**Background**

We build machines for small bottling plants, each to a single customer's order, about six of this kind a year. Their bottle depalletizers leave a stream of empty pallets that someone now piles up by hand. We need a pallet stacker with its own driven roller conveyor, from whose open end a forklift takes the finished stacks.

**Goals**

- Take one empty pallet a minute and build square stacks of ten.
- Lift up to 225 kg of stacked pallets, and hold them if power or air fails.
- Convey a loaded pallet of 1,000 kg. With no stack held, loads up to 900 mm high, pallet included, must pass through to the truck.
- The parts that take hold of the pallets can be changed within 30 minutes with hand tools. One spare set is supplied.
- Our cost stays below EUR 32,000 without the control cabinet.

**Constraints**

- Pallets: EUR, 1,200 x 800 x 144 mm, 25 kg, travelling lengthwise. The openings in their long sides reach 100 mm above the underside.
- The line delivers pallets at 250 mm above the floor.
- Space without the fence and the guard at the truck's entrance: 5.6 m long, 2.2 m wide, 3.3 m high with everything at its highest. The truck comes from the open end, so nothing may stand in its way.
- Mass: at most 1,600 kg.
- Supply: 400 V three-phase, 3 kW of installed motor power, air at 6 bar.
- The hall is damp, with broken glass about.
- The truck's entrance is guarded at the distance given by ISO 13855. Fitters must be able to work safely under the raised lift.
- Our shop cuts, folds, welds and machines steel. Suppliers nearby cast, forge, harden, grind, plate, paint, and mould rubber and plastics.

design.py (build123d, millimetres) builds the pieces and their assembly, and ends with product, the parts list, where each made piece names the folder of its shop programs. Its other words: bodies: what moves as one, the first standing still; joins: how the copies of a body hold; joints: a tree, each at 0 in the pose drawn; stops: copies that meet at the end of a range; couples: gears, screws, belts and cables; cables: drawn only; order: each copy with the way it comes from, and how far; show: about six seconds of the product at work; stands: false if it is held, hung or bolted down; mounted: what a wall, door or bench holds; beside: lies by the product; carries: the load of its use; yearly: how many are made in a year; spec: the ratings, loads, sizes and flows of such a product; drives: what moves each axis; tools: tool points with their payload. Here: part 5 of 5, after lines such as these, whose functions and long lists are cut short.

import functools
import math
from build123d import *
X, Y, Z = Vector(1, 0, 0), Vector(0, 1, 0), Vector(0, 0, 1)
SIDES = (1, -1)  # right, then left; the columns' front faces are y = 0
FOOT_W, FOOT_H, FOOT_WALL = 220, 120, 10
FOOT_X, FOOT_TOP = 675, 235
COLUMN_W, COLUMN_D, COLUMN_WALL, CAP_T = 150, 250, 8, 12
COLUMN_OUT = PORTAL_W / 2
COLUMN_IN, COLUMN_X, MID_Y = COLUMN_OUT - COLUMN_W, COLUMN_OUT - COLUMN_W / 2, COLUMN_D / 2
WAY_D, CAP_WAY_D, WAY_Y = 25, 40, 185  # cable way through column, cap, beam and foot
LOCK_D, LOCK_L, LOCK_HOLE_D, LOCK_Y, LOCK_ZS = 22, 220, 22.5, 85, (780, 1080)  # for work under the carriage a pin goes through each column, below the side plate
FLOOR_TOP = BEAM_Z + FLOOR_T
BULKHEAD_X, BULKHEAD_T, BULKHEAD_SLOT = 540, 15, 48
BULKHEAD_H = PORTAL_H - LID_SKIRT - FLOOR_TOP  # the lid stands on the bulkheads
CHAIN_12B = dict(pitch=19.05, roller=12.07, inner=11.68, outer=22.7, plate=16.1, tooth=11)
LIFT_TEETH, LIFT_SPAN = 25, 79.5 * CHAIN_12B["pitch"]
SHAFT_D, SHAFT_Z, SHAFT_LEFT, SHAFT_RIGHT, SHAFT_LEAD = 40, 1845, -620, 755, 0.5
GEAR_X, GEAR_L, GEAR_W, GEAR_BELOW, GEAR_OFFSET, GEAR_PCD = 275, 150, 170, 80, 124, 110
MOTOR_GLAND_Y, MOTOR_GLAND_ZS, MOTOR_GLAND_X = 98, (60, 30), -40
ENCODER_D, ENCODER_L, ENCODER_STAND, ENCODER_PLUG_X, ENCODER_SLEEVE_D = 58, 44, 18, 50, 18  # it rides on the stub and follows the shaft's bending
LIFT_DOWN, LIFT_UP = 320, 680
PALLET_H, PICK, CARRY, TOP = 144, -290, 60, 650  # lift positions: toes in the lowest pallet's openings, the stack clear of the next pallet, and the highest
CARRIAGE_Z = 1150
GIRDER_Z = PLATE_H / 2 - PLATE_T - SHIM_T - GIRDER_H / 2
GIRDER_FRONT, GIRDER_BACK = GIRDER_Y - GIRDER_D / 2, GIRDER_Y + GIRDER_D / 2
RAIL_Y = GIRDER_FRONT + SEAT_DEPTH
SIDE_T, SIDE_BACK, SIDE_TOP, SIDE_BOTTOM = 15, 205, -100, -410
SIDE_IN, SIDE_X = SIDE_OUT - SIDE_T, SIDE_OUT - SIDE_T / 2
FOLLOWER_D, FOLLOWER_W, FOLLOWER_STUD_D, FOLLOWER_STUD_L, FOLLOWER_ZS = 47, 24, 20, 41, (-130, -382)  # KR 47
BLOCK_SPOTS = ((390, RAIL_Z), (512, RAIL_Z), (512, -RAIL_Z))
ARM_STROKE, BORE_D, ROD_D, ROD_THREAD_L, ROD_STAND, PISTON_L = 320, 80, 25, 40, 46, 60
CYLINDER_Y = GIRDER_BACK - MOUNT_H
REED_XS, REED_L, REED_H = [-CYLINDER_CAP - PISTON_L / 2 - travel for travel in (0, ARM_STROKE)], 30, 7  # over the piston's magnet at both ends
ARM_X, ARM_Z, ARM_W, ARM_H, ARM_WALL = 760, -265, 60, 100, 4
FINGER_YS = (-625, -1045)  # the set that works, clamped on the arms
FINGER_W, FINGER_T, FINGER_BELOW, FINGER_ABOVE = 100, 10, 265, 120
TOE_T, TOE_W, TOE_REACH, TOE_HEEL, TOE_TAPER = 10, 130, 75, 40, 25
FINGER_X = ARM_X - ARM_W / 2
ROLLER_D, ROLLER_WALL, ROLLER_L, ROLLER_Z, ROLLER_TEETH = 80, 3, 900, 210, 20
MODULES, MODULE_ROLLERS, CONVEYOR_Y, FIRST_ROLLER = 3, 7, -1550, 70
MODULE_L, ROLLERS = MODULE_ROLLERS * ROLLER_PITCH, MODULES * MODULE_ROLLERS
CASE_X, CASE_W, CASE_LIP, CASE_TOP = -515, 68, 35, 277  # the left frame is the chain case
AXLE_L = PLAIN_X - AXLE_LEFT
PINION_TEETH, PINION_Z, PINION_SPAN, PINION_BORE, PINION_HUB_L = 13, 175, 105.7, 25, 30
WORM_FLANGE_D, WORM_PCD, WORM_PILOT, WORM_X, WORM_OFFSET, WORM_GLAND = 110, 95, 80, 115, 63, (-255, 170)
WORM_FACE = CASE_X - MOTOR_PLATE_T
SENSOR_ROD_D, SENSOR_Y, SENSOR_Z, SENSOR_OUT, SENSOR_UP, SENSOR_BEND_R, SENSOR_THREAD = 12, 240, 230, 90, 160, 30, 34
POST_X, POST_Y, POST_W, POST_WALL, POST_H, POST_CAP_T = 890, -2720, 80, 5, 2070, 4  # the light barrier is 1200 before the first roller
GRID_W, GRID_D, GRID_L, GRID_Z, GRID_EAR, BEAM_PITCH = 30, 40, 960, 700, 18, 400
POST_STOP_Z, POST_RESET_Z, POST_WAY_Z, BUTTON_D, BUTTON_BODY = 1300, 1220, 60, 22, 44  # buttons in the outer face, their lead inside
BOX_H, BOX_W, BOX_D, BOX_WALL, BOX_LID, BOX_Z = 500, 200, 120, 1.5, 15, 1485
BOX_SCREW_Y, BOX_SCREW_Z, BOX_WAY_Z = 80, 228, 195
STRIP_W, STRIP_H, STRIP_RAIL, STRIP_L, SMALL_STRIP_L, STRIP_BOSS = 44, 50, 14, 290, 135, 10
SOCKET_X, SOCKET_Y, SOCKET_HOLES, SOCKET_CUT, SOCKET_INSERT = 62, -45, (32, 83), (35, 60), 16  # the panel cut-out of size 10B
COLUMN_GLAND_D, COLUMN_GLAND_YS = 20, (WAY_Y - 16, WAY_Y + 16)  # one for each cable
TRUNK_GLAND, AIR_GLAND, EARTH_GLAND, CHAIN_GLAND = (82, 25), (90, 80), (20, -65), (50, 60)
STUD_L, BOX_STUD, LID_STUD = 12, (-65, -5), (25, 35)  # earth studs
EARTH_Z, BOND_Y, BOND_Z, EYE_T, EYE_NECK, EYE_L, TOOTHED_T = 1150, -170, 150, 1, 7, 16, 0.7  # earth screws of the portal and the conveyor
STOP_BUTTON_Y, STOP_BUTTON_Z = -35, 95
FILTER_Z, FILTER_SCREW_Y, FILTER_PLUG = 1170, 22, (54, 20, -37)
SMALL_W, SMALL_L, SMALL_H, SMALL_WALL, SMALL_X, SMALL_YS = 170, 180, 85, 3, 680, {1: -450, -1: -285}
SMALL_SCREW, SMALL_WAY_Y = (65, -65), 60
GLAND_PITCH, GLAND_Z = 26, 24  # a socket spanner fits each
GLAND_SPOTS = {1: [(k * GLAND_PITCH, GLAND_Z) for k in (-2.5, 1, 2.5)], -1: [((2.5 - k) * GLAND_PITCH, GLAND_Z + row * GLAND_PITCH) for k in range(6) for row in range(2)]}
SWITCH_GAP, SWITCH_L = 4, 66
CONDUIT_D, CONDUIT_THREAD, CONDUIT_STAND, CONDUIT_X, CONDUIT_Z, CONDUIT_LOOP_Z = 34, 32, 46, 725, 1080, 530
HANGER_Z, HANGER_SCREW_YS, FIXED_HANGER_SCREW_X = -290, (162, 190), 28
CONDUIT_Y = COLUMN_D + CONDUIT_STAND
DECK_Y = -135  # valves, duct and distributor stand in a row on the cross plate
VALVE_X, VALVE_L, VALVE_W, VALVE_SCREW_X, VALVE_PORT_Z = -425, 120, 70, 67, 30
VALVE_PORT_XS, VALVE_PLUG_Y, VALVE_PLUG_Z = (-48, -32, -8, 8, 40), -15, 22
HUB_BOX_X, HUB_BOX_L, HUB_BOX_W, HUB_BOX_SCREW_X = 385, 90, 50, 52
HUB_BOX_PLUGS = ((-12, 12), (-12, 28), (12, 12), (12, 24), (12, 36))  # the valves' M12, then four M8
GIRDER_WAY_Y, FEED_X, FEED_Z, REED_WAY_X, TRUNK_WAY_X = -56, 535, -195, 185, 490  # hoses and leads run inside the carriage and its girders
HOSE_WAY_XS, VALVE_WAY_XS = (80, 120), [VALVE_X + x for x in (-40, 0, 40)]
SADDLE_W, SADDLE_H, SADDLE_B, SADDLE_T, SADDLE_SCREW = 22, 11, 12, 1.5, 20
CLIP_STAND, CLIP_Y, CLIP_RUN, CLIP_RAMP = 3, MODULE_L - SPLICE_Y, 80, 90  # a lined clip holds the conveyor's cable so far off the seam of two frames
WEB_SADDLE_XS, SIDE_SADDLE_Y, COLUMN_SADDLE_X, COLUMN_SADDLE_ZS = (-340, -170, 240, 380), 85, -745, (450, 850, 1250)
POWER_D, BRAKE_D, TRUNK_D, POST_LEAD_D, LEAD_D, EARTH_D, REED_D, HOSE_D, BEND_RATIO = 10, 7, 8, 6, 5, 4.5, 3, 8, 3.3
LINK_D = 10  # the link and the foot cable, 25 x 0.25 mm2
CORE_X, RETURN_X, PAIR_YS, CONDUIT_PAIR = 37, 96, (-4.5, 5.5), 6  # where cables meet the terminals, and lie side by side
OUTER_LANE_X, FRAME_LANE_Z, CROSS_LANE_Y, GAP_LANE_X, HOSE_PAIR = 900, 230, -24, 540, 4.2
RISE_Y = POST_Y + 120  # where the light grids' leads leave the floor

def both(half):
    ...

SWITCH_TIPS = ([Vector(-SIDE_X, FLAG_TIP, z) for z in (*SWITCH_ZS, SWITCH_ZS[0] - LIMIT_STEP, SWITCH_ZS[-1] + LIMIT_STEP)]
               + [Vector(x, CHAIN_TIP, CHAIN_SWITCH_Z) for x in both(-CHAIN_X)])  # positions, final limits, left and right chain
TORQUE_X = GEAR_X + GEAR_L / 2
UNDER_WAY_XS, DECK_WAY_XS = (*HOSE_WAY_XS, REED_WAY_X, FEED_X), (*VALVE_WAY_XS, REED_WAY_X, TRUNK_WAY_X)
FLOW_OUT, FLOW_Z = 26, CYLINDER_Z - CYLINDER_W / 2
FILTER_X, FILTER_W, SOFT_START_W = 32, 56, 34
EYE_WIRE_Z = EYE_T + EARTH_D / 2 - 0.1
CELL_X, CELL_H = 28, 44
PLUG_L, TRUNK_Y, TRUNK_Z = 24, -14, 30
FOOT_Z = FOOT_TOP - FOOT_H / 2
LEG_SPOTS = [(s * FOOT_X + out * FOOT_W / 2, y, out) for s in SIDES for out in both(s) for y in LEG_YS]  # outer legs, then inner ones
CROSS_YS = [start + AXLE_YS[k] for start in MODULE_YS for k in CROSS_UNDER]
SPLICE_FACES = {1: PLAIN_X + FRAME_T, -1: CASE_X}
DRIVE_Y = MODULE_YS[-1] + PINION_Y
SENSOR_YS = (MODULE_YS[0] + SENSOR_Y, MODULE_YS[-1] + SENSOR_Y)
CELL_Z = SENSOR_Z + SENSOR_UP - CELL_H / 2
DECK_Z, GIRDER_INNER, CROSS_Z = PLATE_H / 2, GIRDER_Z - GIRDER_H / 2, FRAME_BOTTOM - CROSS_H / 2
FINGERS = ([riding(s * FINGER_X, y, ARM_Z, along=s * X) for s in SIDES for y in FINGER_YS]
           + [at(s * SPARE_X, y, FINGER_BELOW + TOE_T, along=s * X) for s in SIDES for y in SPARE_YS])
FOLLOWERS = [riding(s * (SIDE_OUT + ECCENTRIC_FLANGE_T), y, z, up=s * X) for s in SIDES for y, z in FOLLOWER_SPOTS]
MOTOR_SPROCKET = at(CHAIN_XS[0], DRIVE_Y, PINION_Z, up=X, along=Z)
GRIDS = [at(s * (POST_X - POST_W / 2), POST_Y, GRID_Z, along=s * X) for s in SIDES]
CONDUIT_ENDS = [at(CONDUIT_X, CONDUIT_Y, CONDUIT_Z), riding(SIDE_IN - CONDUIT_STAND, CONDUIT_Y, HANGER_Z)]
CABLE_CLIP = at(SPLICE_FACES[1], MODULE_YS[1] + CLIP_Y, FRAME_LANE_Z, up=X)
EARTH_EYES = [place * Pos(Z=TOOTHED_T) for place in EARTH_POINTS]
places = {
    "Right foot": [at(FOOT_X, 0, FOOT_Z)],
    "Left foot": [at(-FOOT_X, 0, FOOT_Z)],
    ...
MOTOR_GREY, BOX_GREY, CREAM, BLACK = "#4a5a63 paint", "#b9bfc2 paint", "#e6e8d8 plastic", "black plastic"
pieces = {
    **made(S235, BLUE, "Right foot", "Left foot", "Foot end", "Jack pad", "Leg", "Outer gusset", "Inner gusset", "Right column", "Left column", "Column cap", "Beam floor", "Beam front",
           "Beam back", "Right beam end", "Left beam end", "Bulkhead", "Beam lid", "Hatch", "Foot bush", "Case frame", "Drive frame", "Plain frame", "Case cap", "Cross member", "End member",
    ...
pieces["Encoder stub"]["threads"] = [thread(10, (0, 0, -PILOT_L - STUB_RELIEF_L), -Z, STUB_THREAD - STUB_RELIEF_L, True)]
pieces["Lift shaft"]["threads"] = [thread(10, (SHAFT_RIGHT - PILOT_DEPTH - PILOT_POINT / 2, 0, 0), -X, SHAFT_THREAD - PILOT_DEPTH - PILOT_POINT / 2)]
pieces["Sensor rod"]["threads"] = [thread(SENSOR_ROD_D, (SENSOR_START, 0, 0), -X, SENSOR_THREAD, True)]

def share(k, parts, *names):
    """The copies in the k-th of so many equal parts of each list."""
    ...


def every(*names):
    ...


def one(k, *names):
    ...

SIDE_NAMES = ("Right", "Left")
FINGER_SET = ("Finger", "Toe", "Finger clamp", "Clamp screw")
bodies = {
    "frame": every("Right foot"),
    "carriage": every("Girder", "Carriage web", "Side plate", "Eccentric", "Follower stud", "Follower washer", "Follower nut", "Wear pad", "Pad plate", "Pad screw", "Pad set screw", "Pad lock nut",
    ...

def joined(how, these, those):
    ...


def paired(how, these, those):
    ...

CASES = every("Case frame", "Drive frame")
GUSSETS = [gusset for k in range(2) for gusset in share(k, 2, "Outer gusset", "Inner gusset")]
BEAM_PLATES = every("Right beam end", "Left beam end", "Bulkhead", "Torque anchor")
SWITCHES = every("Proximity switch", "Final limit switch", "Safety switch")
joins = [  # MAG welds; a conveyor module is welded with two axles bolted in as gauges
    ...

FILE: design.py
    *joined("weld", every("Beam floor"), every("Beam front", "Beam back") + BEAM_PLATES),
    *joined("weld", every("Beam front", "Beam back"), BEAM_PLATES),
    *joined("weld", every("Girder", "Deck girder", "Carriage web"), every("Side plate")),
    *joined("weld", every("Girder", "Deck girder"), every("Carriage web")),
    *joined("weld", every("Torque arm"), every("Torque ear")),
    *paired("weld", every("Finger"), every("Toe")),
    *(join for k in range(MODULES) for join in joined("weld", share(k, MODULES, "Cross member"), [CASES[k], *one(k, "Plain frame")])),
    *(join for k in range(len(CROSS_YS)) for join in joined("weld", one(k, "Cross member"), share(k, len(CROSS_YS), "Foot bush"))),
    *joined("weld", every("Drive frame"), every("Motor plate nut")),
    *joined("weld", every("Beam lid"), every("Lid handle")),
    *joined("crimp", every("Lid nut"), every("Beam lid")),
    *paired("weld", every("Case cap"), [CASES[0], CASES[-1]]),
    *joined("weld", every("End member"), every("End cap") + one(0, "Case cap", "Plain frame")),
    *paired("weld", every("Roller tube") * 2, every("Plain hub", "Drive hub")),
    *paired("weld", every("Twin sprocket"), every("Drive hub")),
    *paired("press", every("Bearing outer ring"), every("Plain hub", "Drive hub")),
    *joined("clamp", every("Encoder shaft"), every("Encoder stub")),
    *paired("clamp", every("Photocell"), every("Sensor rod")),
    *paired("press", every("Grommet"), every("Beam floor") + every("Right foot") * 2),  # rubber, snapped in behind its lip
    *paired("press", every("Girder grommet"), every("Girder") * 2 + every("Deck girder") * len(UNDER_WAY_XS)),
    *joined("press", every("Deck grommet"), every("Cross plate")),
    *paired("press", every("Post grommet"), every("Post")),
]


def slide(name, on, moves, spot, way, low, high):
    return {"name": name, "type": "slide", "on": on, "moves": moves, "at": list(spot), "axis": list(way), "range": [low, high]}


def wheel(name, on, place, moves=None):
    return {"name": name, "type": "hinge", "on": on, "moves": moves or name, "at": list(place.position), "axis": list(X)}


joints = [
    slide("lift", "frame", "carriage", (0, MID_Y, CARRIAGE_Z), Z, -LIFT_DOWN, LIFT_UP),
    *(slide(f"{side.lower()} arm", "carriage", f"{side.lower()} arm", (s * BLOCK_SPOTS[0][0], RAIL_Y, CARRIAGE_Z), -s * X, 0, ARM_STROKE) for s, side in zip(SIDES, SIDE_NAMES)),
    wheel("conveyor", "frame", MOTOR_SPROCKET, "conveyor shaft"),
    wheel("lift shaft", "frame", places["Lift shaft"][0]),
    *(wheel(f"idler {k + 1}", "frame", place) for k, place in enumerate(places["Idler sprocket"])),
    *(wheel(f"follower {k + 1}", "carriage", place * Pos(Z=FOLLOWER_W / 2)) for k, place in enumerate(FOLLOWERS)),
    *(wheel(f"roller {k + 1}", "frame", place) for k, place in enumerate(places["Roller tube"])),
]

couples = [  # the cam followers roll freely on their tracks and have no couple
    *({"follows": "lift shaft", "drive": "lift", "ratio": -360 / (LIFT_TEETH * CHAIN_12B["pitch"]), "between": one(k, "Lift sprocket", "Chain comb"), "belt": f"Lift chain-{k + 1}"} for k in range(2)),
    *({"follows": f"idler {k + 1}", "drive": "lift shaft", "ratio": 1, "between": one(k, "Idler sprocket", "Lift sprocket"), "belt": f"Lift chain-{k + 1}"} for k in range(2)),
    {"follows": f"roller {ROLLERS}", "drive": "conveyor", "ratio": PINION_TEETH / ROLLER_TEETH, "between": [f"Twin sprocket-{ROLLERS}", "Motor sprocket-1"], "belt": "Motor chain-1"},
    *({"follows": f"roller {k}", "drive": f"roller {k + 1}", "ratio": 1, "between": [f"Twin sprocket-{k}", f"Twin sprocket-{k + 1}"], "belt": f"Roller chain-{k}"} for k in range(ROLLERS - 1, 0, -1)),
]

# Order of assembly


def put(names, way=Z, travel=100):
    return {"put": names, "from": list(way), "travel": travel}


def first(names):
    return {"put": names}


def fit(names, travel=60):
    """Screws, nuts and washers go in along their own axes."""
    ways = {}
    for name in names:
        piece, _, number = name.rpartition("-")
        ways.setdefault(tuple(round(v) for v in places[piece][int(number) - 1].z_axis.direction), []).append(name)
    return [put(group, way, travel) for way, group in ways.items()]


def group(name, steps, way=Z, travel=100):
    return [{"group": name, "steps": steps}, put([f"@{name}"], way, travel)]


def threaded(names):
    return {"put": names, "in_place": "threaded"}


def conveyor_module(k):
    steps = [first([CASES[k]]), put(share(k, MODULES, "Cross member"), -Z), put(one(k, "Plain frame"))]
    if k == 0:
        steps += [put(one(0, "Case cap"), -Y), put(every("End member"), -Y), *fit(every("End cap"))]
    if k == MODULES - 1:
        steps += [*fit(every("Motor plate nut"), 20), put(one(1, "Case cap"), Y)]
    steps += [*fit(share(k, MODULES, "Foot bush")), *fit(share(k, MODULES, "Lower levelling nut")), put(share(k, MODULES, "Levelling foot"), -Z, 130), *fit(share(k, MODULES, "Upper levelling nut"))]
    return group(f"module {k + 1}", steps, Z, 300)


def roller(k):
    """The axle goes in between the first bearing and the second."""
    plain, driven = (one(n, "Bearing outer ring", "Bearing inner ring") for n in (k, ROLLERS + k))
    return group(f"roller {k + 1}", [
        first(one(k, "Roller tube")), put(one(k, "Plain hub"), X, 40), put(one(k, "Drive hub"), -X, 40), put(one(k, "Twin sprocket"), -X, 60),
        put(driven, -X, 30), put(one(k, "Axle"), X, AXLE_L + 10), put(plain, X, 30), put(one(k, "Axle spacer"), X, 20), put(one(ROLLERS + k, "Axle spacer"), -X, 20)], Z, 150)


def portal_side(k, s, side):
    steps = [first(every(f"{side} foot")), put(one(2 * k, "Foot end"), -Y), put(one(2 * k + 1, "Foot end"), Y), put(share(k, 2, "Jack pad"), -Z), put(every(f"{side} column")), put(one(k, "Column cap")),
             put(one(k, "Stop block"), -s * X)]
    for n in range(4 * k, 4 * k + 4):
        out = LEG_SPOTS[n][2] * X
        steps += group(f"leg {n + 1}", [first(one(n, "Leg")), put([GUSSETS[n]], out)], out)
    steps += [*fit(share(k, 2, "Leg washer")), *fit(share(k, 2, "Leg bolt")), put(share(k, 2, "Jack screw"), Z, 250), put(share(k, 2, "Jack nut"), -Z),
              put(one(k, "Track"), -s * X), *fit(share(k, 2, "Track screw")), *fit(share(k, 2, "Track pin")),
              *fit(share(k, 2, "Service plug"), 20), put(one(k, "Locking pin"), Z, LOCK_L + 10),
              *group(f"idler {k + 1}", [first(one(k, "Idler plate")), put(share(k, 2, "Idler pin", "Idler lug"), -s * X), put(one(k, "Idler ring", "Idler sprocket"), -s * X),
                                        *fit(one(k, "Idler end washer")), *fit(one(k, "Idler end bolt"))], Y, 350),
              *({"put": share(2 * k + n, 4, name), "path": [[-s * 25, 0, 0], [0, y, 0]]} for name in ("Idler washer", "Idler bolt") for n, y in enumerate(both(150))),
              *fit(share(k, 2, "Tension screw"), 80)]
    return group(f"{side.lower()} side", steps, s * X, 500)


def arm_drive(k, s):
    cylinder = [first(share(k, 2, "Cylinder", "Piston rod", "Reed switch")), put(share(k, 2, "Flow valve"), -s * Z), put(one(2 * k, "Cylinder mount"), Y), put(one(2 * k + 1, "Cylinder mount"), Y),
                *fit(share(k, 2, "Cylinder screw"), 30), put(one(k, "Rod lock nut"), s * X), put(one(k, "Rod coupler"), s * X),
                *group(f"rod lug {k + 1}", [first(one(k, "Lug base")), put(one(k, "Rod lug"), Y)], s * X), *fit(one(k, "Rod washer")), *fit(one(k, "Rod nut"))]
    return [*group(f"cylinder {k + 1}", cylinder, -Y, 200), *fit(share(k, 2, "Mount screw"), 130), put(share(k, 2, "Guide block"), s * X, 300)]


def carriage():
    steps = [first(every("Carriage web")), put(every("Girder", "Deck girder"), -Y)]
    for k, s in enumerate(SIDES):
        steps += [put(one(k, "Side plate"), s * X), put(share(k, 2, "Buffer pad"), -s * X), put(one(k, "Trim lug"), s * X)]
    steps += fit(every("Eccentric"))
    for n in range(len(FOLLOWERS)):
        steps += fit(one(n, "Follower stud", "Follower ring"))
    steps += [*fit(every("Follower washer")), *fit(every("Follower nut")), *fit(every("Wear pad")), *fit(every("Pad plate")), *fit(every("Pad screw")), *fit(every("Pad set screw")), *fit(every("Pad lock nut")),
              put(one(0, "Chain keeper"), X), put(one(1, "Chain keeper"), -X), *fit(every("Keeper screw")), *fit(every("Trim lock nut")), *fit(every("Trim screw")),
              *fit(every("Rail")), *fit(every("Rail screw")), *fit(every("Girder grommet"), 20), *fit(every("Carriage saddle")), *fit(every("Carriage saddle screw")),
              *(step for k, s in enumerate(SIDES) for step in arm_drive(k, s)), put(every("Right slider", "Left slider"), -Y), *fit(every("Block screw", "Rod lug screw"))]
    return group("carriage", steps, Z, 1150)


def lift_drive():
    gearmotor = [first(every("Lift gearmotor", "Lift brake", "Lift hollow shaft")), *group("torque arm", [first(every("Torque arm")), put(every("Torque ear"), X)], X), *fit(every("Torque arm screw"))]
    steps = [first(every("Lift shaft")), *fit(every("Gear key")), *group("lift gearmotor", gearmotor, X, 950)]
    for k, s in enumerate(SIDES):
        steps += [put(one(k, "Shaft collar"), s * X, 850), *fit(one(k, "Collar screw"), 20), put(one(k, "Flange bearing", "Bearing insert"), s * X, 250), *fit(one(k, "Insert screw"), 20),
                  *fit(one(k, "Sprocket key")), put(one(k, "Lift sprocket"), s * X, 180), *fit(one(k, "Sprocket screw"))]
    return group("lift drive", steps, Z, 400)


def top_beam():
    return group("top beam", [
        first(every("Beam floor")), put(every("Beam front"), -Y), put(BEAM_PLATES), put(every("Beam back"), Y), *fit(every("Upper buffer")), *lift_drive(),
        *({"put": share(k, 2, "Bearing bolt"), "path": [[-s * 55, 0, 0], [0, 0, 350]]} for k, s in enumerate(SIDES)),
        put(one(0, "Torque washer")), put(one(0, "Torque rubber")), *({"put": names, "path": [[0, y, 0], [0, 0, 100]]} for names, y in ((every("Torque sleeve"), 60), (one(1, "Torque rubber"), 25))),
        put(one(1, "Torque washer")), {"put": every("Torque bolt"), "path": [[0, 92, 0], [0, 0, 100]]},
        *fit(every("Encoder stub")), *fit(every("Encoder", "Encoder shaft")), *fit(every("Encoder screw"), 90)], Z, 150)


def cross_plate():
    steps = [first(every("Cross plate"))]
    for k in range(2):
        steps += group(f"stop bar {k + 1}", [first(one(k, "Stop bar")), put(share(k, 2, "Bar lug"), Y)], -Y)
    return group("cross plate", steps + [*fit(every("Lug screw")), *fit(every("Lug nut"))], -Y, 200)


def arm(k, s):
    weldment = [first(one(k, "Root flange")), put(one(2 * k + 1, "Root cheek"), -Y), put(share(k, 2, "Root rib"), -Y), put(one(k, "Arm tube"), s * X), put(one(2 * k, "Root cheek"), s * X),
                put(one(k, "Root cover"), Z, 260), put(one(k, "Arm cap"), -Y)]
    steps = [*group(f"arm {k + 1}", weldment, s * X, 200), *fit(share(k, 2, "Root washer")), *fit(share(k, 2, "Root bolt"))]
    for n in (2 * k, 2 * k + 1):
        steps += group(f"finger {n + 1}", [first(one(n, "Finger")), put(one(n, "Toe"), -Z)], -s * X)
    steps += [put(share(k, 4, "Finger clamp"), s * X), *fit(share(k, 4, "Clamp screw"))]
    for n in (2 * k + 4, 2 * k + 5):
        steps += group(f"finger {n + 1}", [first(one(n, "Finger")), put(one(n, "Toe"), -Z), put(one(n, "Finger clamp"), s * X), *fit(share(n, len(FINGERS), "Clamp screw"))], s * X, 200)
    return steps


def electrics():
    main_box = [first(every("Terminal box")), *fit(every("Box gland")), put(every("Supply socket"), -Z), *fit(every("Socket seal")), *fit(every("Socket screw"))]
    lid = [first(every("Terminal box lid")), *fit(every("Stop button")), *fit(every("Stop button nut"))]
    for k, box in enumerate((main_box, lid)):
        box += [*fit(one(3 + k, "Earth washer"), 25), *fit(one(3 + k, "Earth eye"), 25), *fit(one(1 + k, "Earth nut"), 25)]
    steps = [put(every("Filter regulator"), X), *fit(every("Filter screw"), 90), *group("terminal box", main_box, X, 150), *fit(every("Box seal"), 120), *fit(every("Box screw"), 120), *fit(every("Column gland"), 120)]
    right = len(GLAND_SPOTS[1])
    for k, (side, own) in enumerate(zip(SIDE_NAMES, (slice(right), slice(right, None)))):
        steps += group(f"junction box {k + 1}", [first(every(f"{side} junction box")), *fit(every("Junction gland")[own]), *fit(every("Gland nut")[own], 20)])
    steps += [*fit(every("Earth washer")[:3], 25), *fit(every("Earth eye")[:3], 25), *fit(every("Earth screw"), 25), *fit(one(0, "Earth nut"), 20), *fit(every("Junction seal"), 90), *fit(every("Junction screw"), 90),
              *fit(every("Terminal strip", "Junction strip"), 120), *fit(every("Strip screw"), 120), *fit(every("Grommet"), 20), put(every("Junction box lid")), *group("terminal box lid", lid, X)]
    for k, switch in enumerate(SWITCHES):
        steps += group(f"switch {k + 1}", [first(one(k, "Switch bracket")), *fit([switch]), *fit(share(k, len(SWITCHES), "Switch nut"))], Y)
    return steps + [*fit(every("Switch bracket screw")), *fit(every("Column saddle")), *fit(every("Column saddle screw")), *fit(every("Deck grommet"), 20),
                    put(every("Fixed hanger"), Y), *fit(every("Fixed hanger screw")), put(every("Moving hanger"), Y, 200), *fit(every("Moving hanger screw")),
                    put(every("Conduit fitting"), -Z), *fit(every("Conduit nut")), put(every("Valve bank", "Cable duct", "Distributor")), *fit(every("Deck screw", "Duct screw"), 80), put(every("Duct lid"))]


def conveyor():
    return group("conveyor", [
        *(step for k in range(MODULES) for step in conveyor_module(k)),
        put(share(0, 2, "Splice plate"), X), put(share(1, 2, "Splice plate"), -X), *fit(every("Splice bolt"), 25), *fit(every("Splice nut"), 20),
        *(step for k in range(len(SENSOR_YS)) for step in group(f"sensor {k + 1}", [first(one(k, "Sensor rod")), put(one(k, "Sensor rod nut"), X), put(one(k, "Photocell"))], -X)),
        *fit(every("Sensor lock nut"), 20), *fit(every("Frame saddle", "Cable clip")), *fit(every("Frame saddle screw")),
        put(every("Motor plate"), -X), *fit(every("Motor plate washer")), *fit(every("Motor plate bolt")),
        put(every("Conveyor gearmotor", "Conveyor output shaft"), -X), *fit(every("Gearmotor screw")), *fit(every("Motor key")), put(every("Motor sprocket"), X), *fit(every("Motor sprocket screw"), 15),
        put(every("Case wall"), Z, 200), *fit(every("Wall screw")), *(step for k in range(ROLLERS) for step in roller(k)),
        *fit(every("Axle bolt")[:-2]), {"put": every("Axle bolt")[-2:], "path": [[-30, 0, 0], [0, 0, -80], [-200, 0, 0]]},
        threaded(every("Roller chain", "Motor chain")), put(every("Chain guard")), *fit(every("Guard screw")), put(every("Pallet stop")), *fit(every("Pallet stop screw"), 80)], Z, 1800)


def post(k, s):
    return group(f"post {k + 1}", [first(one(k, "Post plate")), put(one(k, "Post")), put(one(k, "Post cap")), put([every("Light grid", "Light grid sender")[k], *share(k, 2, "Beam window")], -s * X), *fit(share(k, 2, "Grid screw")),
                                   *fit(one(k, "Post grommet", "Post stop button", "Reset button"))])


order = [  # the portal's sides are anchored first: the conveyor covers their inner anchors
    *(step for k, (s, side) in enumerate(zip(SIDES, SIDE_NAMES)) for step in portal_side(k, s, side)),
    *conveyor(), *fit(every("Lower buffer")), *carriage(), *top_beam(), *fit(every("Seam strap")), *fit(every("Strap screw")), *fit(every("Beam washer"), 320), *fit(every("Beam bolt"), 340),
    threaded(every("Lift chain")),
    *({"put": every(name), "path": [[0, -70, 0], [0, 0, 500]]} for name in ("Comb spacer", "Chain comb")), *fit(every("Comb washer")), *fit(every("Comb bolt")),
    *cross_plate(), put(every("Plate shim"), Y, 50), *fit(every("Plate screw")),
    *(step for k, s in enumerate(SIDES) for step in arm(k, s)),
    *electrics(), *fit(every("Hatch")), *fit(every("Hatch screw")), *group("beam lid", [first(every("Beam lid")), put(every("Lid handle"), -Z, 150), *fit(every("Lid nut"), 20)], Z, 150),
    *fit(every("Lid washer")), *fit(every("Lid screw")),
    *(step for k, s in enumerate(SIDES) for step in post(k, s)),
]

# Cables and hoses


def route(body, d, *corners):
    """Straight runs between the corners, each corner rounded."""
    points = [Vector(corner) + (Z * CARRIAGE_Z if body == "carriage" else Vector()) for corner in corners]
    ways = [(b - a).normalized() for a, b in zip(points, points[1:])]
    through = [(points[0], ways[0])]
    for corner, before, after in zip(points[1:], ways, ways[1:]):
        turn, radius = math.radians(before.get_angle(after)), BEND_RATIO * d
        reach, middle = radius * math.tan(turn / 2), radius / math.cos(turn / 2) - radius
        through += [(corner - before * reach, before), (corner + (after - before).normalized() * middle, (before + after).normalized()), (corner + after * reach, after)]
    return [[body, [round(v, 2) for v in point], [round(v, 4) for v in way]] for point, way in (*through, (points[-1], ways[-1]))]


def cable(d, body, *corners, finish="grey rubber"):
    return {"d": d, "finish": finish, "through": route(body, d, *corners)}


def hanging_loop(y):
    """From the fitting on the column to that on the carriage."""
    fixed, moving = (place.position + Y * y - Z * 36 for place in CONDUIT_ENDS)
    return [["frame", list(fixed), list(-Z)], ["frame", [(fixed.X + moving.X) / 2, fixed.Y, CONDUIT_LOOP_Z], list(-X)], ["carriage", list(moving), list(Z)]]


STRIP_X, STRIP_SIDE_Y, STRIP_FRONT_X = COLUMN_OUT + CORE_X, WAY_Y - STRIP_W / 2, COLUMN_OUT + BOX_WALL + STRIP_BOSS + STRIP_H
MOVING_X, PLUG_REACH = CONDUIT_ENDS[1].position.X, SWITCH_L + 14
VALVE_PORTS = [(VALVE_X + x, DECK_Y + VALVE_W / 2 + 12, DECK_Z + VALVE_PORT_Z) for x in VALVE_PORT_XS]
PLUGS = [(HUB_BOX_X - HUB_BOX_L / 2 - PLUG_L, DECK_Y + y, DECK_Z + z) for y, z in HUB_BOX_PLUGS]


def into_column(s, k):
    """From the terminals' face round to an upper or lower gland, through it, and on along the column."""
    y, turn, start, way = COLUMN_GLAND_YS[k], COLUMN_OUT + RETURN_X, BOX_Z + s * (BOX_WAY_Z - 70), BOX_Z + s * BOX_WAY_Z
    return (STRIP_FRONT_X, y, start), (turn, y, start), (turn, y, way), (COLUMN_X, y, way), (COLUMN_X, WAY_Y + PAIR_YS[k], way + s * 65)


def in_box(*corners):
    return [(COLUMN_OUT + x, MID_Y + y, BOX_Z + z) for x, y, z in corners]


def air_unit_lead():
    (x, y), end, plug = AIR_GLAND, -STRIP_L / 2, Vector(COLUMN_OUT, WAY_Y, FILTER_Z) + FILTER_PLUG
    return cable(LEAD_D, "frame", *in_box((50, y, end), (50, y, end - 22), (x, y, end - 70)), (COLUMN_OUT + x, plug.Y, plug.Z - 20), plug - Z * 20, plug)


def earth_wires():
    """From the earth terminals to the box, its lid and the portal, and from the portal to the conveyor."""
    side, (x, y), low = STRIP_SIDE_Y - MID_Y, EARTH_GLAND, 10 - STRIP_L / 2
    portal, foot, frame, box, lid = ((place * Pos(EYE_NECK, 0, EYE_WIRE_Z)).position for place in EARTH_EYES)
    runs = ([*in_box((CORE_X, side, BOX_STUD[1]), (CORE_X, side - 25, BOX_STUD[1])), box + Y * 30, box],
            [*in_box((STRIP_FRONT_X - COLUMN_OUT, WAY_Y - MID_Y, -35), (85, WAY_Y - MID_Y, -35), (90, -70, -10)), lid - Y * 50, lid],
            [*in_box((25, side, low), (x, y, low), (x, y, -BOX_H / 2 - 35)), portal + Z * 25, portal],
            [foot, foot - Y * 40, frame - Y * 40, frame])
    return [cable(EARTH_D, "frame", *run, finish="#8fb52a plastic") for run in runs]


def lift_cable(d, k):
    y, over_z, gland_y, gland_z = WAY_Y + PAIR_YS[k], FLOOR_TOP + BULKHEAD_H + 40 - 20 * k, MID_Y + MOTOR_GLAND_Y, SHAFT_Z + MOTOR_GLAND_ZS[k]
    return cable(d, "frame", *into_column(1, k), (COLUMN_X, y, over_z), (BULKHEAD_X - 40, y, over_z), (TORQUE_X + 50, gland_y, gland_z), (GEAR_X - GEAR_L / 2 + MOTOR_GLAND_X, gland_y, gland_z))


def conveyor_cable():
    """Down through the foot, along the right frame, through the last cross member, and back along the left frame."""
    y, cross_y, x, end = WAY_Y + PAIR_YS[0], CROSS_YS[-1] + CROSS_LANE_Y, WORM_FACE - WORM_X, DRIVE_Y + WORM_GLAND[0]
    right, left, z, rise, top = SPLICE_FACES[1] + POWER_D / 2, CASE_X - POWER_D / 2, FRAME_LANE_Z, end - 230, PINION_Z + WORM_GLAND[1]
    over_seam = [(right + off, CABLE_CLIP.position.Y + along, z) for off, along in ((0, -CLIP_RUN - CLIP_RAMP), (CLIP_STAND, -CLIP_RUN), (CLIP_STAND, CLIP_RUN), (0, CLIP_RUN + CLIP_RAMP))]
    return cable(POWER_D, "frame", *into_column(-1, 0), (COLUMN_X, y, CROSS_Z), (GAP_LANE_X, y, CROSS_Z), (GAP_LANE_X, y, z), (right, y + 80, z), *over_seam, (right, cross_y - 100, z), (GAP_LANE_X, cross_y, z),
                 (GAP_LANE_X, cross_y, CROSS_Z), (-GAP_LANE_X - 20, cross_y, CROSS_Z), (left, cross_y - 60, z), (left, rise, z), (x, rise, top), (x, end, top))


def foot_cable():
    y, way_y, top = WAY_Y + PAIR_YS[1], SMALL_YS[1] + SMALL_WAY_Y, FOOT_TOP + 40
    return cable(LINK_D, "frame", *into_column(-1, 1), (COLUMN_X, y, FOOT_Z), (COLUMN_X - 75, y, FOOT_Z), (SMALL_X, way_y, FOOT_Z), (SMALL_X, way_y, top), (SMALL_X, SMALL_YS[1] + STRIP_W / 2, top))


def from_gland(side, k, y, x):
    """From a junction box's terminals out through its k-th gland as far as y, and across to x."""
    out, z = side * SMALL_X + GLAND_SPOTS[side][k][0], FOOT_TOP + GLAND_SPOTS[side][k][1]
    return (out, SMALL_YS[side] + STRIP_W / 2, z), (out, y, z), (x, y, z)


def link_cable():
    """From box to box through the nearest cross member."""
    y = CROSS_YS[1] + CROSS_LANE_Y
    return cable(LINK_D, "frame", *from_gland(1, 0, y, GAP_LANE_X), (GAP_LANE_X, y, CROSS_Z), (-GAP_LANE_X, y, CROSS_Z), *from_gland(-1, 0, y, -GAP_LANE_X)[::-1])


def photocell_lead(k):
    y, lane, x, cell_y = -140 + 95 * k, CASE_X - LEAD_D, CASE_X - SENSOR_OUT + CELL_X, SENSOR_YS[k]
    return cable(LEAD_D, "frame", *from_gland(-1, 1 + k, y, lane - 40), (lane, y, FRAME_LANE_Z), (lane, cell_y + 45 * SIDES[k], FRAME_LANE_Z), (x, cell_y, CELL_Z - 65), (x, cell_y, CELL_Z - CELL_H / 2))


def switch_lead(k):
    """Round the left column and up its back, in a bundle of two rows."""
    tip, side, z, step = SWITCH_TIPS[k], -COLUMN_OUT - 12, FOOT_TOP + GLAND_Z + 6 * k, LEAD_D + 0.2
    x, back, plug = COLUMN_SADDLE_X + step * (1.5 - k % 4), COLUMN_D + step * (0.5 + k // 4), tip + Y * PLUG_REACH
    return cable(LEAD_D, "frame", *from_gland(-1, 3 + k, -20 - 12 * k, side), (side, back, z), (x, back, z), (x, back, tip.Z - 70), (x, back + 30, tip.Z), plug + Y * 28, plug)


def right_chain_lead():
    plug, (x, y), over = SWITCH_TIPS[-1] + Y * PLUG_REACH, CHAIN_GLAND, BOX_H / 2 + 55
    return cable(LEAD_D, "frame", plug, plug + Y * 28, (COLUMN_OUT + x, COLUMN_D + 15, plug.Z), *in_box((x, MID_Y + 15, over), (x, y, over), (x, y, STRIP_L / 2)))


def toward_post(side, k):
    """From a junction box's last gland but k down to the floor, and forward along the foot."""
    y, edge, lane = SMALL_YS[side] + 145 + 12 * k, side * (FOOT_X + FOOT_W / 2 + 10 + 7 * k), side * (OUTER_LANE_X + 8 * (k - 1))
    return *from_gland(side, -1 - k, y, edge), (edge, y, POST_LEAD_D / 2), (lane, y - 150, POST_LEAD_D / 2)


def button_leads(side):
    """Up inside a post to the stop button, and from that to the reset button."""
    laid, before, inside, plug = toward_post(side, 0), side * (POST_X - 75), side * (POST_X - 27), side * (POST_X + POST_W / 2 - BUTTON_BODY)
    floor, y = POST_LEAD_D / 2, POST_Y + 7
    return (cable(POST_LEAD_D, "frame", *laid, (laid[-1][0], RISE_Y + 150, floor), (before, RISE_Y + 40, floor), (before, POST_Y, POST_WAY_Z), (inside, POST_Y, POST_WAY_Z), (inside, POST_Y, POST_STOP_Z), (plug, POST_Y, POST_STOP_Z)),
            cable(LEAD_D, "frame", (plug, y, POST_STOP_Z), (inside, y, POST_STOP_Z), (inside, y, POST_RESET_Z), (plug, y, POST_RESET_Z)))


def grid_lead(side):
    """Along the floor to a post, and up close behind its light grid, out of the truck's way."""
    lane = side * OUTER_LANE_X
    x, plug_y, z = (GRIDS[SIDES.index(side)] * Pos(-GRID_W / 2, side * (GRID_D / 2 + 14), GRID_L / 2 - 30)).position
    laid = (*toward_post(side, 1), (lane, RISE_Y, POST_LEAD_D / 2))
    return cable(POST_LEAD_D, "frame", *laid, (lane, RISE_Y, POST_WAY_Z), (x, plug_y + 25, GRID_Z - BEAM_PITCH), (x, plug_y + 25, z), (x, plug_y, z))

def into_girders(s):
    """The trunk (1) or the hose (-1): from the conduit along the side plate, into the lower girder, and up from it."""
    y, z, x = CONDUIT_Y + s * CONDUIT_PAIR, FEED_Z + s * HOSE_PAIR, SIDE_IN - SADDLE_H / 2
    return (MOVING_X, y, HANGER_Z), (MOVING_X, y, z), (x, SIDE_BACK - 10, z), (x, SIDE_SADDLE_Y - 30, z), (FEED_X, 0, z), (FEED_X, GIRDER_WAY_Y + s * HOSE_PAIR, z)


def carriage_trunk():
    (x, gland_y), y, start, z, way_y = TRUNK_GLAND, CONDUIT_Y + CONDUIT_PAIR, 15 - STRIP_L / 2, DECK_Z + TRUNK_Z, GIRDER_WAY_Y + HOSE_PAIR
    inside = in_box((50, STRIP_SIDE_Y - MID_Y, start), (50, -3, start), (x, gland_y, start - 85), (x, gland_y, -BOX_H / 2 - 60))
    fixed = route("frame", TRUNK_D, *inside, (COLUMN_OUT + x, y, CONDUIT_Z + 60), (CONDUIT_X, y, CONDUIT_Z + 60), (CONDUIT_X, y, CONDUIT_Z))
    moving = route("carriage", TRUNK_D, *into_girders(1), (FEED_X, way_y, GIRDER_Z - 35), (TRUNK_WAY_X, way_y, GIRDER_Z + 35), (TRUNK_WAY_X, way_y, z), (TRUNK_WAY_X, DECK_Y + TRUNK_Y, z),
                   (HUB_BOX_X + HUB_BOX_L / 2 + PLUG_L, DECK_Y + TRUNK_Y, z))
    return {"d": TRUNK_D, "finish": "grey rubber", "through": fixed + hanging_loop(CONDUIT_PAIR) + moving}


def to_valve(k, x, y):
    """From its riser along the inside of the upper girder, and up through the deck to the valves' k-th port."""
    z, way_x = GIRDER_Z + 9 * (k - 2), VALVE_WAY_XS[k // 2] + HOSE_PAIR * (-1, 1, -1, 1, 0)[k]
    return (x, y, z), (way_x, GIRDER_WAY_Y, z), (way_x, GIRDER_WAY_Y, VALVE_PORTS[k][2]), VALVE_PORTS[k]


def supply_hose():
    x, y = COLUMN_OUT + FILTER_X, CONDUIT_Y - CONDUIT_PAIR
    fixed = route("frame", HOSE_D, (x, WAY_Y + FILTER_W / 2 + SOFT_START_W + 15, FILTER_Z), (x, y, FILTER_Z), (CONDUIT_X, y, FILTER_Z), (CONDUIT_X, y, CONDUIT_Z))
    moving = route("carriage", HOSE_D, *into_girders(-1), *to_valve(4, FEED_X, GIRDER_WAY_Y - HOSE_PAIR))
    return {"d": HOSE_D, "finish": "blue plastic", "through": fixed + hanging_loop(-CONDUIT_PAIR) + moving}


def cylinder_hose(port, valve):
    """Along the web between the cylinders, and up behind the upper rod."""
    x, y, z, riser = places["Flow valve"][valve].position.X, GIRDER_BACK - HOSE_D / 2, (6, -3, -12, 0)[port], HOSE_WAY_XS[port // 2] - HOSE_PAIR * SIDES[port % 2]
    return cable(HOSE_D, "carriage", (x, CYLINDER_Y + FLOW_OUT, 0), (x, y, z), (riser, y, z), (riser, y, GIRDER_INNER - 55), (riser, GIRDER_WAY_Y, GIRDER_INNER - 15), *to_valve(port, riser, GIRDER_WAY_Y), finish="blue plastic")


def reed_lead(reed, plug):
    """Along the web over the hoses, up through girder and deck, and into a slot of the duct."""
    x, y, z = (places["Reed switch"][reed] * Pos(Z=-REED_H)).position - Z * CARRIAGE_Z
    level, lane, riser, way_y = REED_D * (1.5 - reed), GIRDER_BACK - HOSE_D - REED_D / 2, REED_WAY_X + REED_D * (reed % 2 - 0.5), GIRDER_WAY_Y + REED_D * (1 + reed // 2)
    _, plug_y, plug_z = PLUGS[plug]
    return cable(REED_D, "carriage", (x, y, z), (x, y, level), (x, lane, level), (riser, lane, level), (riser, lane, GIRDER_INNER - 55), (riser, way_y, GIRDER_INNER - 15), (riser, way_y, plug_z), (riser, plug_y, plug_z),
                 PLUGS[plug], finish="black rubber")


# The line's control cabinet stands apart; its cable plugs into the supply socket under the terminal box.
# Rails: 400 V three-phase with earth, from two frequency converters behind breakers of 10 A and 6 A; 24 V from a power unit, fused 4 A; air at 6 bar from the filter regulator.
# Lift motor 2.2 kW, 4.8 A (8 A peak): converter 1 with braking resistor, 4 x 1.5 mm2. Its brake 24 V 1.7 A: brake contactor, 2 x 1 mm2. Conveyor motor 0.75 kW, 1.9 A: converter 2, 4 x 1.5 mm2.
# Each motor's thermal protector: its converter's trip input, by a pair in the motor's cable. Encoder: SSI input, own cable.
# Three stop buttons, the light grid, two final limit switches and two chain switches: safety relay, which takes the torque off both converters, lets the brake fall in and opens the exhaust valve.
# The arms' valves then centre and trap the cylinders' air; the toes hold the stack without it. A reset button on each post rearms the relay, and the soft-start valve fills the line slowly.
# A final limit switch is on until the flag reaches it; a chain switch is on only while it sees its chain.
# Soft-start and exhaust valve and pressure switch: the filter regulator's lead. The line's fence joins the posts, keeps people from chains and arms, and has the stop buttons at the rear
# These, the posts' buttons, the grid and the left column's safety switches go by the junction boxes, the link and the foot cable, each 25 x 0.25 mm2; the right chain switch has its own lead.
# Four valve coils 1 W: PLC outputs, by the distributor's five-pin plug; four reed switches: PLC inputs, by its M8 plugs; both by the trunk in the conduit.
cables = [
    *(cable(POWER_D, "frame", *in_box((SOCKET_X + x, SOCKET_Y, SOCKET_INSERT - BOX_H / 2), (SOCKET_X + x, SOCKET_Y, z)), (STRIP_X, STRIP_SIDE_Y, BOX_Z + z)) for x, z in ((-6, -105), (6, -65))),  # power with earth, signals
    cable(LEAD_D, "frame", (COLUMN_OUT + BOX_D - BUTTON_BODY, MID_Y + STOP_BUTTON_Y, BOX_Z + STOP_BUTTON_Z), (STRIP_X, MID_Y + STOP_BUTTON_Y, BOX_Z + STOP_BUTTON_Z), (STRIP_X, STRIP_SIDE_Y, BOX_Z + STOP_BUTTON_Z)),
    cable(TRUNK_D, "frame", (COLUMN_OUT + ENCODER_PLUG_X, MID_Y, SHAFT_Z - ENCODER_D / 2 - 30), (COLUMN_OUT + ENCODER_PLUG_X, MID_Y, BOX_Z + BOX_WAY_Z), (STRIP_X, MID_Y, BOX_Z + 120), (STRIP_X, STRIP_SIDE_Y, BOX_Z + 120)),
    *earth_wires(), air_unit_lead(), lift_cable(POWER_D, 0), lift_cable(BRAKE_D, 1), conveyor_cable(), foot_cable(), link_cable(),
    *(photocell_lead(k) for k in range(len(SENSOR_YS))), *(switch_lead(k) for k in range(len(SWITCHES) - 1)), right_chain_lead(),
    *(lead for s in SIDES for lead in (grid_lead(s), *button_leads(s))),
    {"d": CONDUIT_D, "finish": BLACK, "through": hanging_loop(0)}, carriage_trunk(), supply_hose(),
    *(cylinder_hose(port, valve) for port, valve in enumerate((1, 0, 2, 3))),
    *(reed_lead(reed, plug) for plug, reed in enumerate((1, 2, 0, 3), 1)),
    cable(LEAD_D, "carriage", *((VALVE_X + VALVE_L / 2 + x, DECK_Y + VALVE_PLUG_Y, DECK_Z + VALVE_PLUG_Z) for x in (14, 45)), (VALVE_X + 145, *PLUGS[0][1:]), PLUGS[0]),
]

TOE_Z = CARRIAGE_Z + ARM_Z - FINGER_BELOW

product = {
    "name": "Bottle depalletizer: pallet stacker portal with roller conveyor",
    "yearly": 6,
    "pieces": pieces,
    "bodies": bodies,
    "joins": joins,
    "joints": joints,
    "couples": couples,
    "stops": [{"joint": "lift", "at": -LIFT_DOWN, "between": one(0, "Buffer pad", "Lower buffer")}, {"joint": "lift", "at": LIFT_UP, "between": one(1, "Buffer pad") + one(0, "Upper buffer")},
              *({"joint": f"{side.lower()} arm", "at": end, "between": one(k, "Piston rod", "Cylinder")} for k, side in enumerate(SIDE_NAMES) for end in (0, ARM_STROKE))],
    "drives": [
        {"joint": "lift", "by": every("Lift gearmotor", "Lift hollow shaft"), "rated": 7900, "peak": 11800, "speed": 250, "brake": True},  # 600 N m on sprockets of 76 radius
        *({"joint": f"{side.lower()} arm", "by": one(k, "Cylinder", "Piston rod"), "rated": 2720, "peak": 3010, "speed": 150} for k, side in enumerate(SIDE_NAMES)),  # 6 bar: closing, opening
        {"joint": "conveyor", "by": every("Conveyor gearmotor", "Conveyor output shaft"), "rated": 84, "peak": 150, "speed": 420},  # 0.19 m/s on the rollers
    ],
    "tools": [{"on": f"Toe-{2 * k + 1}", "at": [s * (FINGER_X - FINGER_T - TOE_REACH / 2), sum(FINGER_YS) / 2, TOE_Z], "payload_kg": 112.5} for k, s in enumerate(SIDES)],
    "carries": [{"on": share(0, 2, "Toe"), "newtons": 2250}, {"on": [f"Roller tube-{k}" for k in range(2, 7)], "newtons": 10000}],
    "cables": cables,
    "order": order,
    "show": [
        {"move": {"conveyor": 840}, "seconds": 1.1, "steady": True},
        {"move": {"lift": PICK}, "seconds": 0.8},
        {"move": {"right arm": ARM_STROKE, "left arm": ARM_STROKE}, "seconds": 1},
        {"move": {"lift": TOP - 70}, "seconds": 1.5},
        {"move": {"conveyor": 1680}, "seconds": 1, "steady": True},
        {"move": {"lift": PICK + PALLET_H}, "seconds": 1.1},
        {"move": {"right arm": 0, "left arm": 0}, "seconds": 0.9},
        {"move": {"lift": 0}, "seconds": 0.5},
    ],
    "stands": False,
    "mounted": every("Leg", "Post plate", "Levelling foot"),  # each has its floor anchors
    "beside": share(1, 2, *FINGER_SET),  # the second set of fingers stands loose on the floor
    "spec": {"grams": 1_360_000, "volts": 400, "watts": 3000},
}
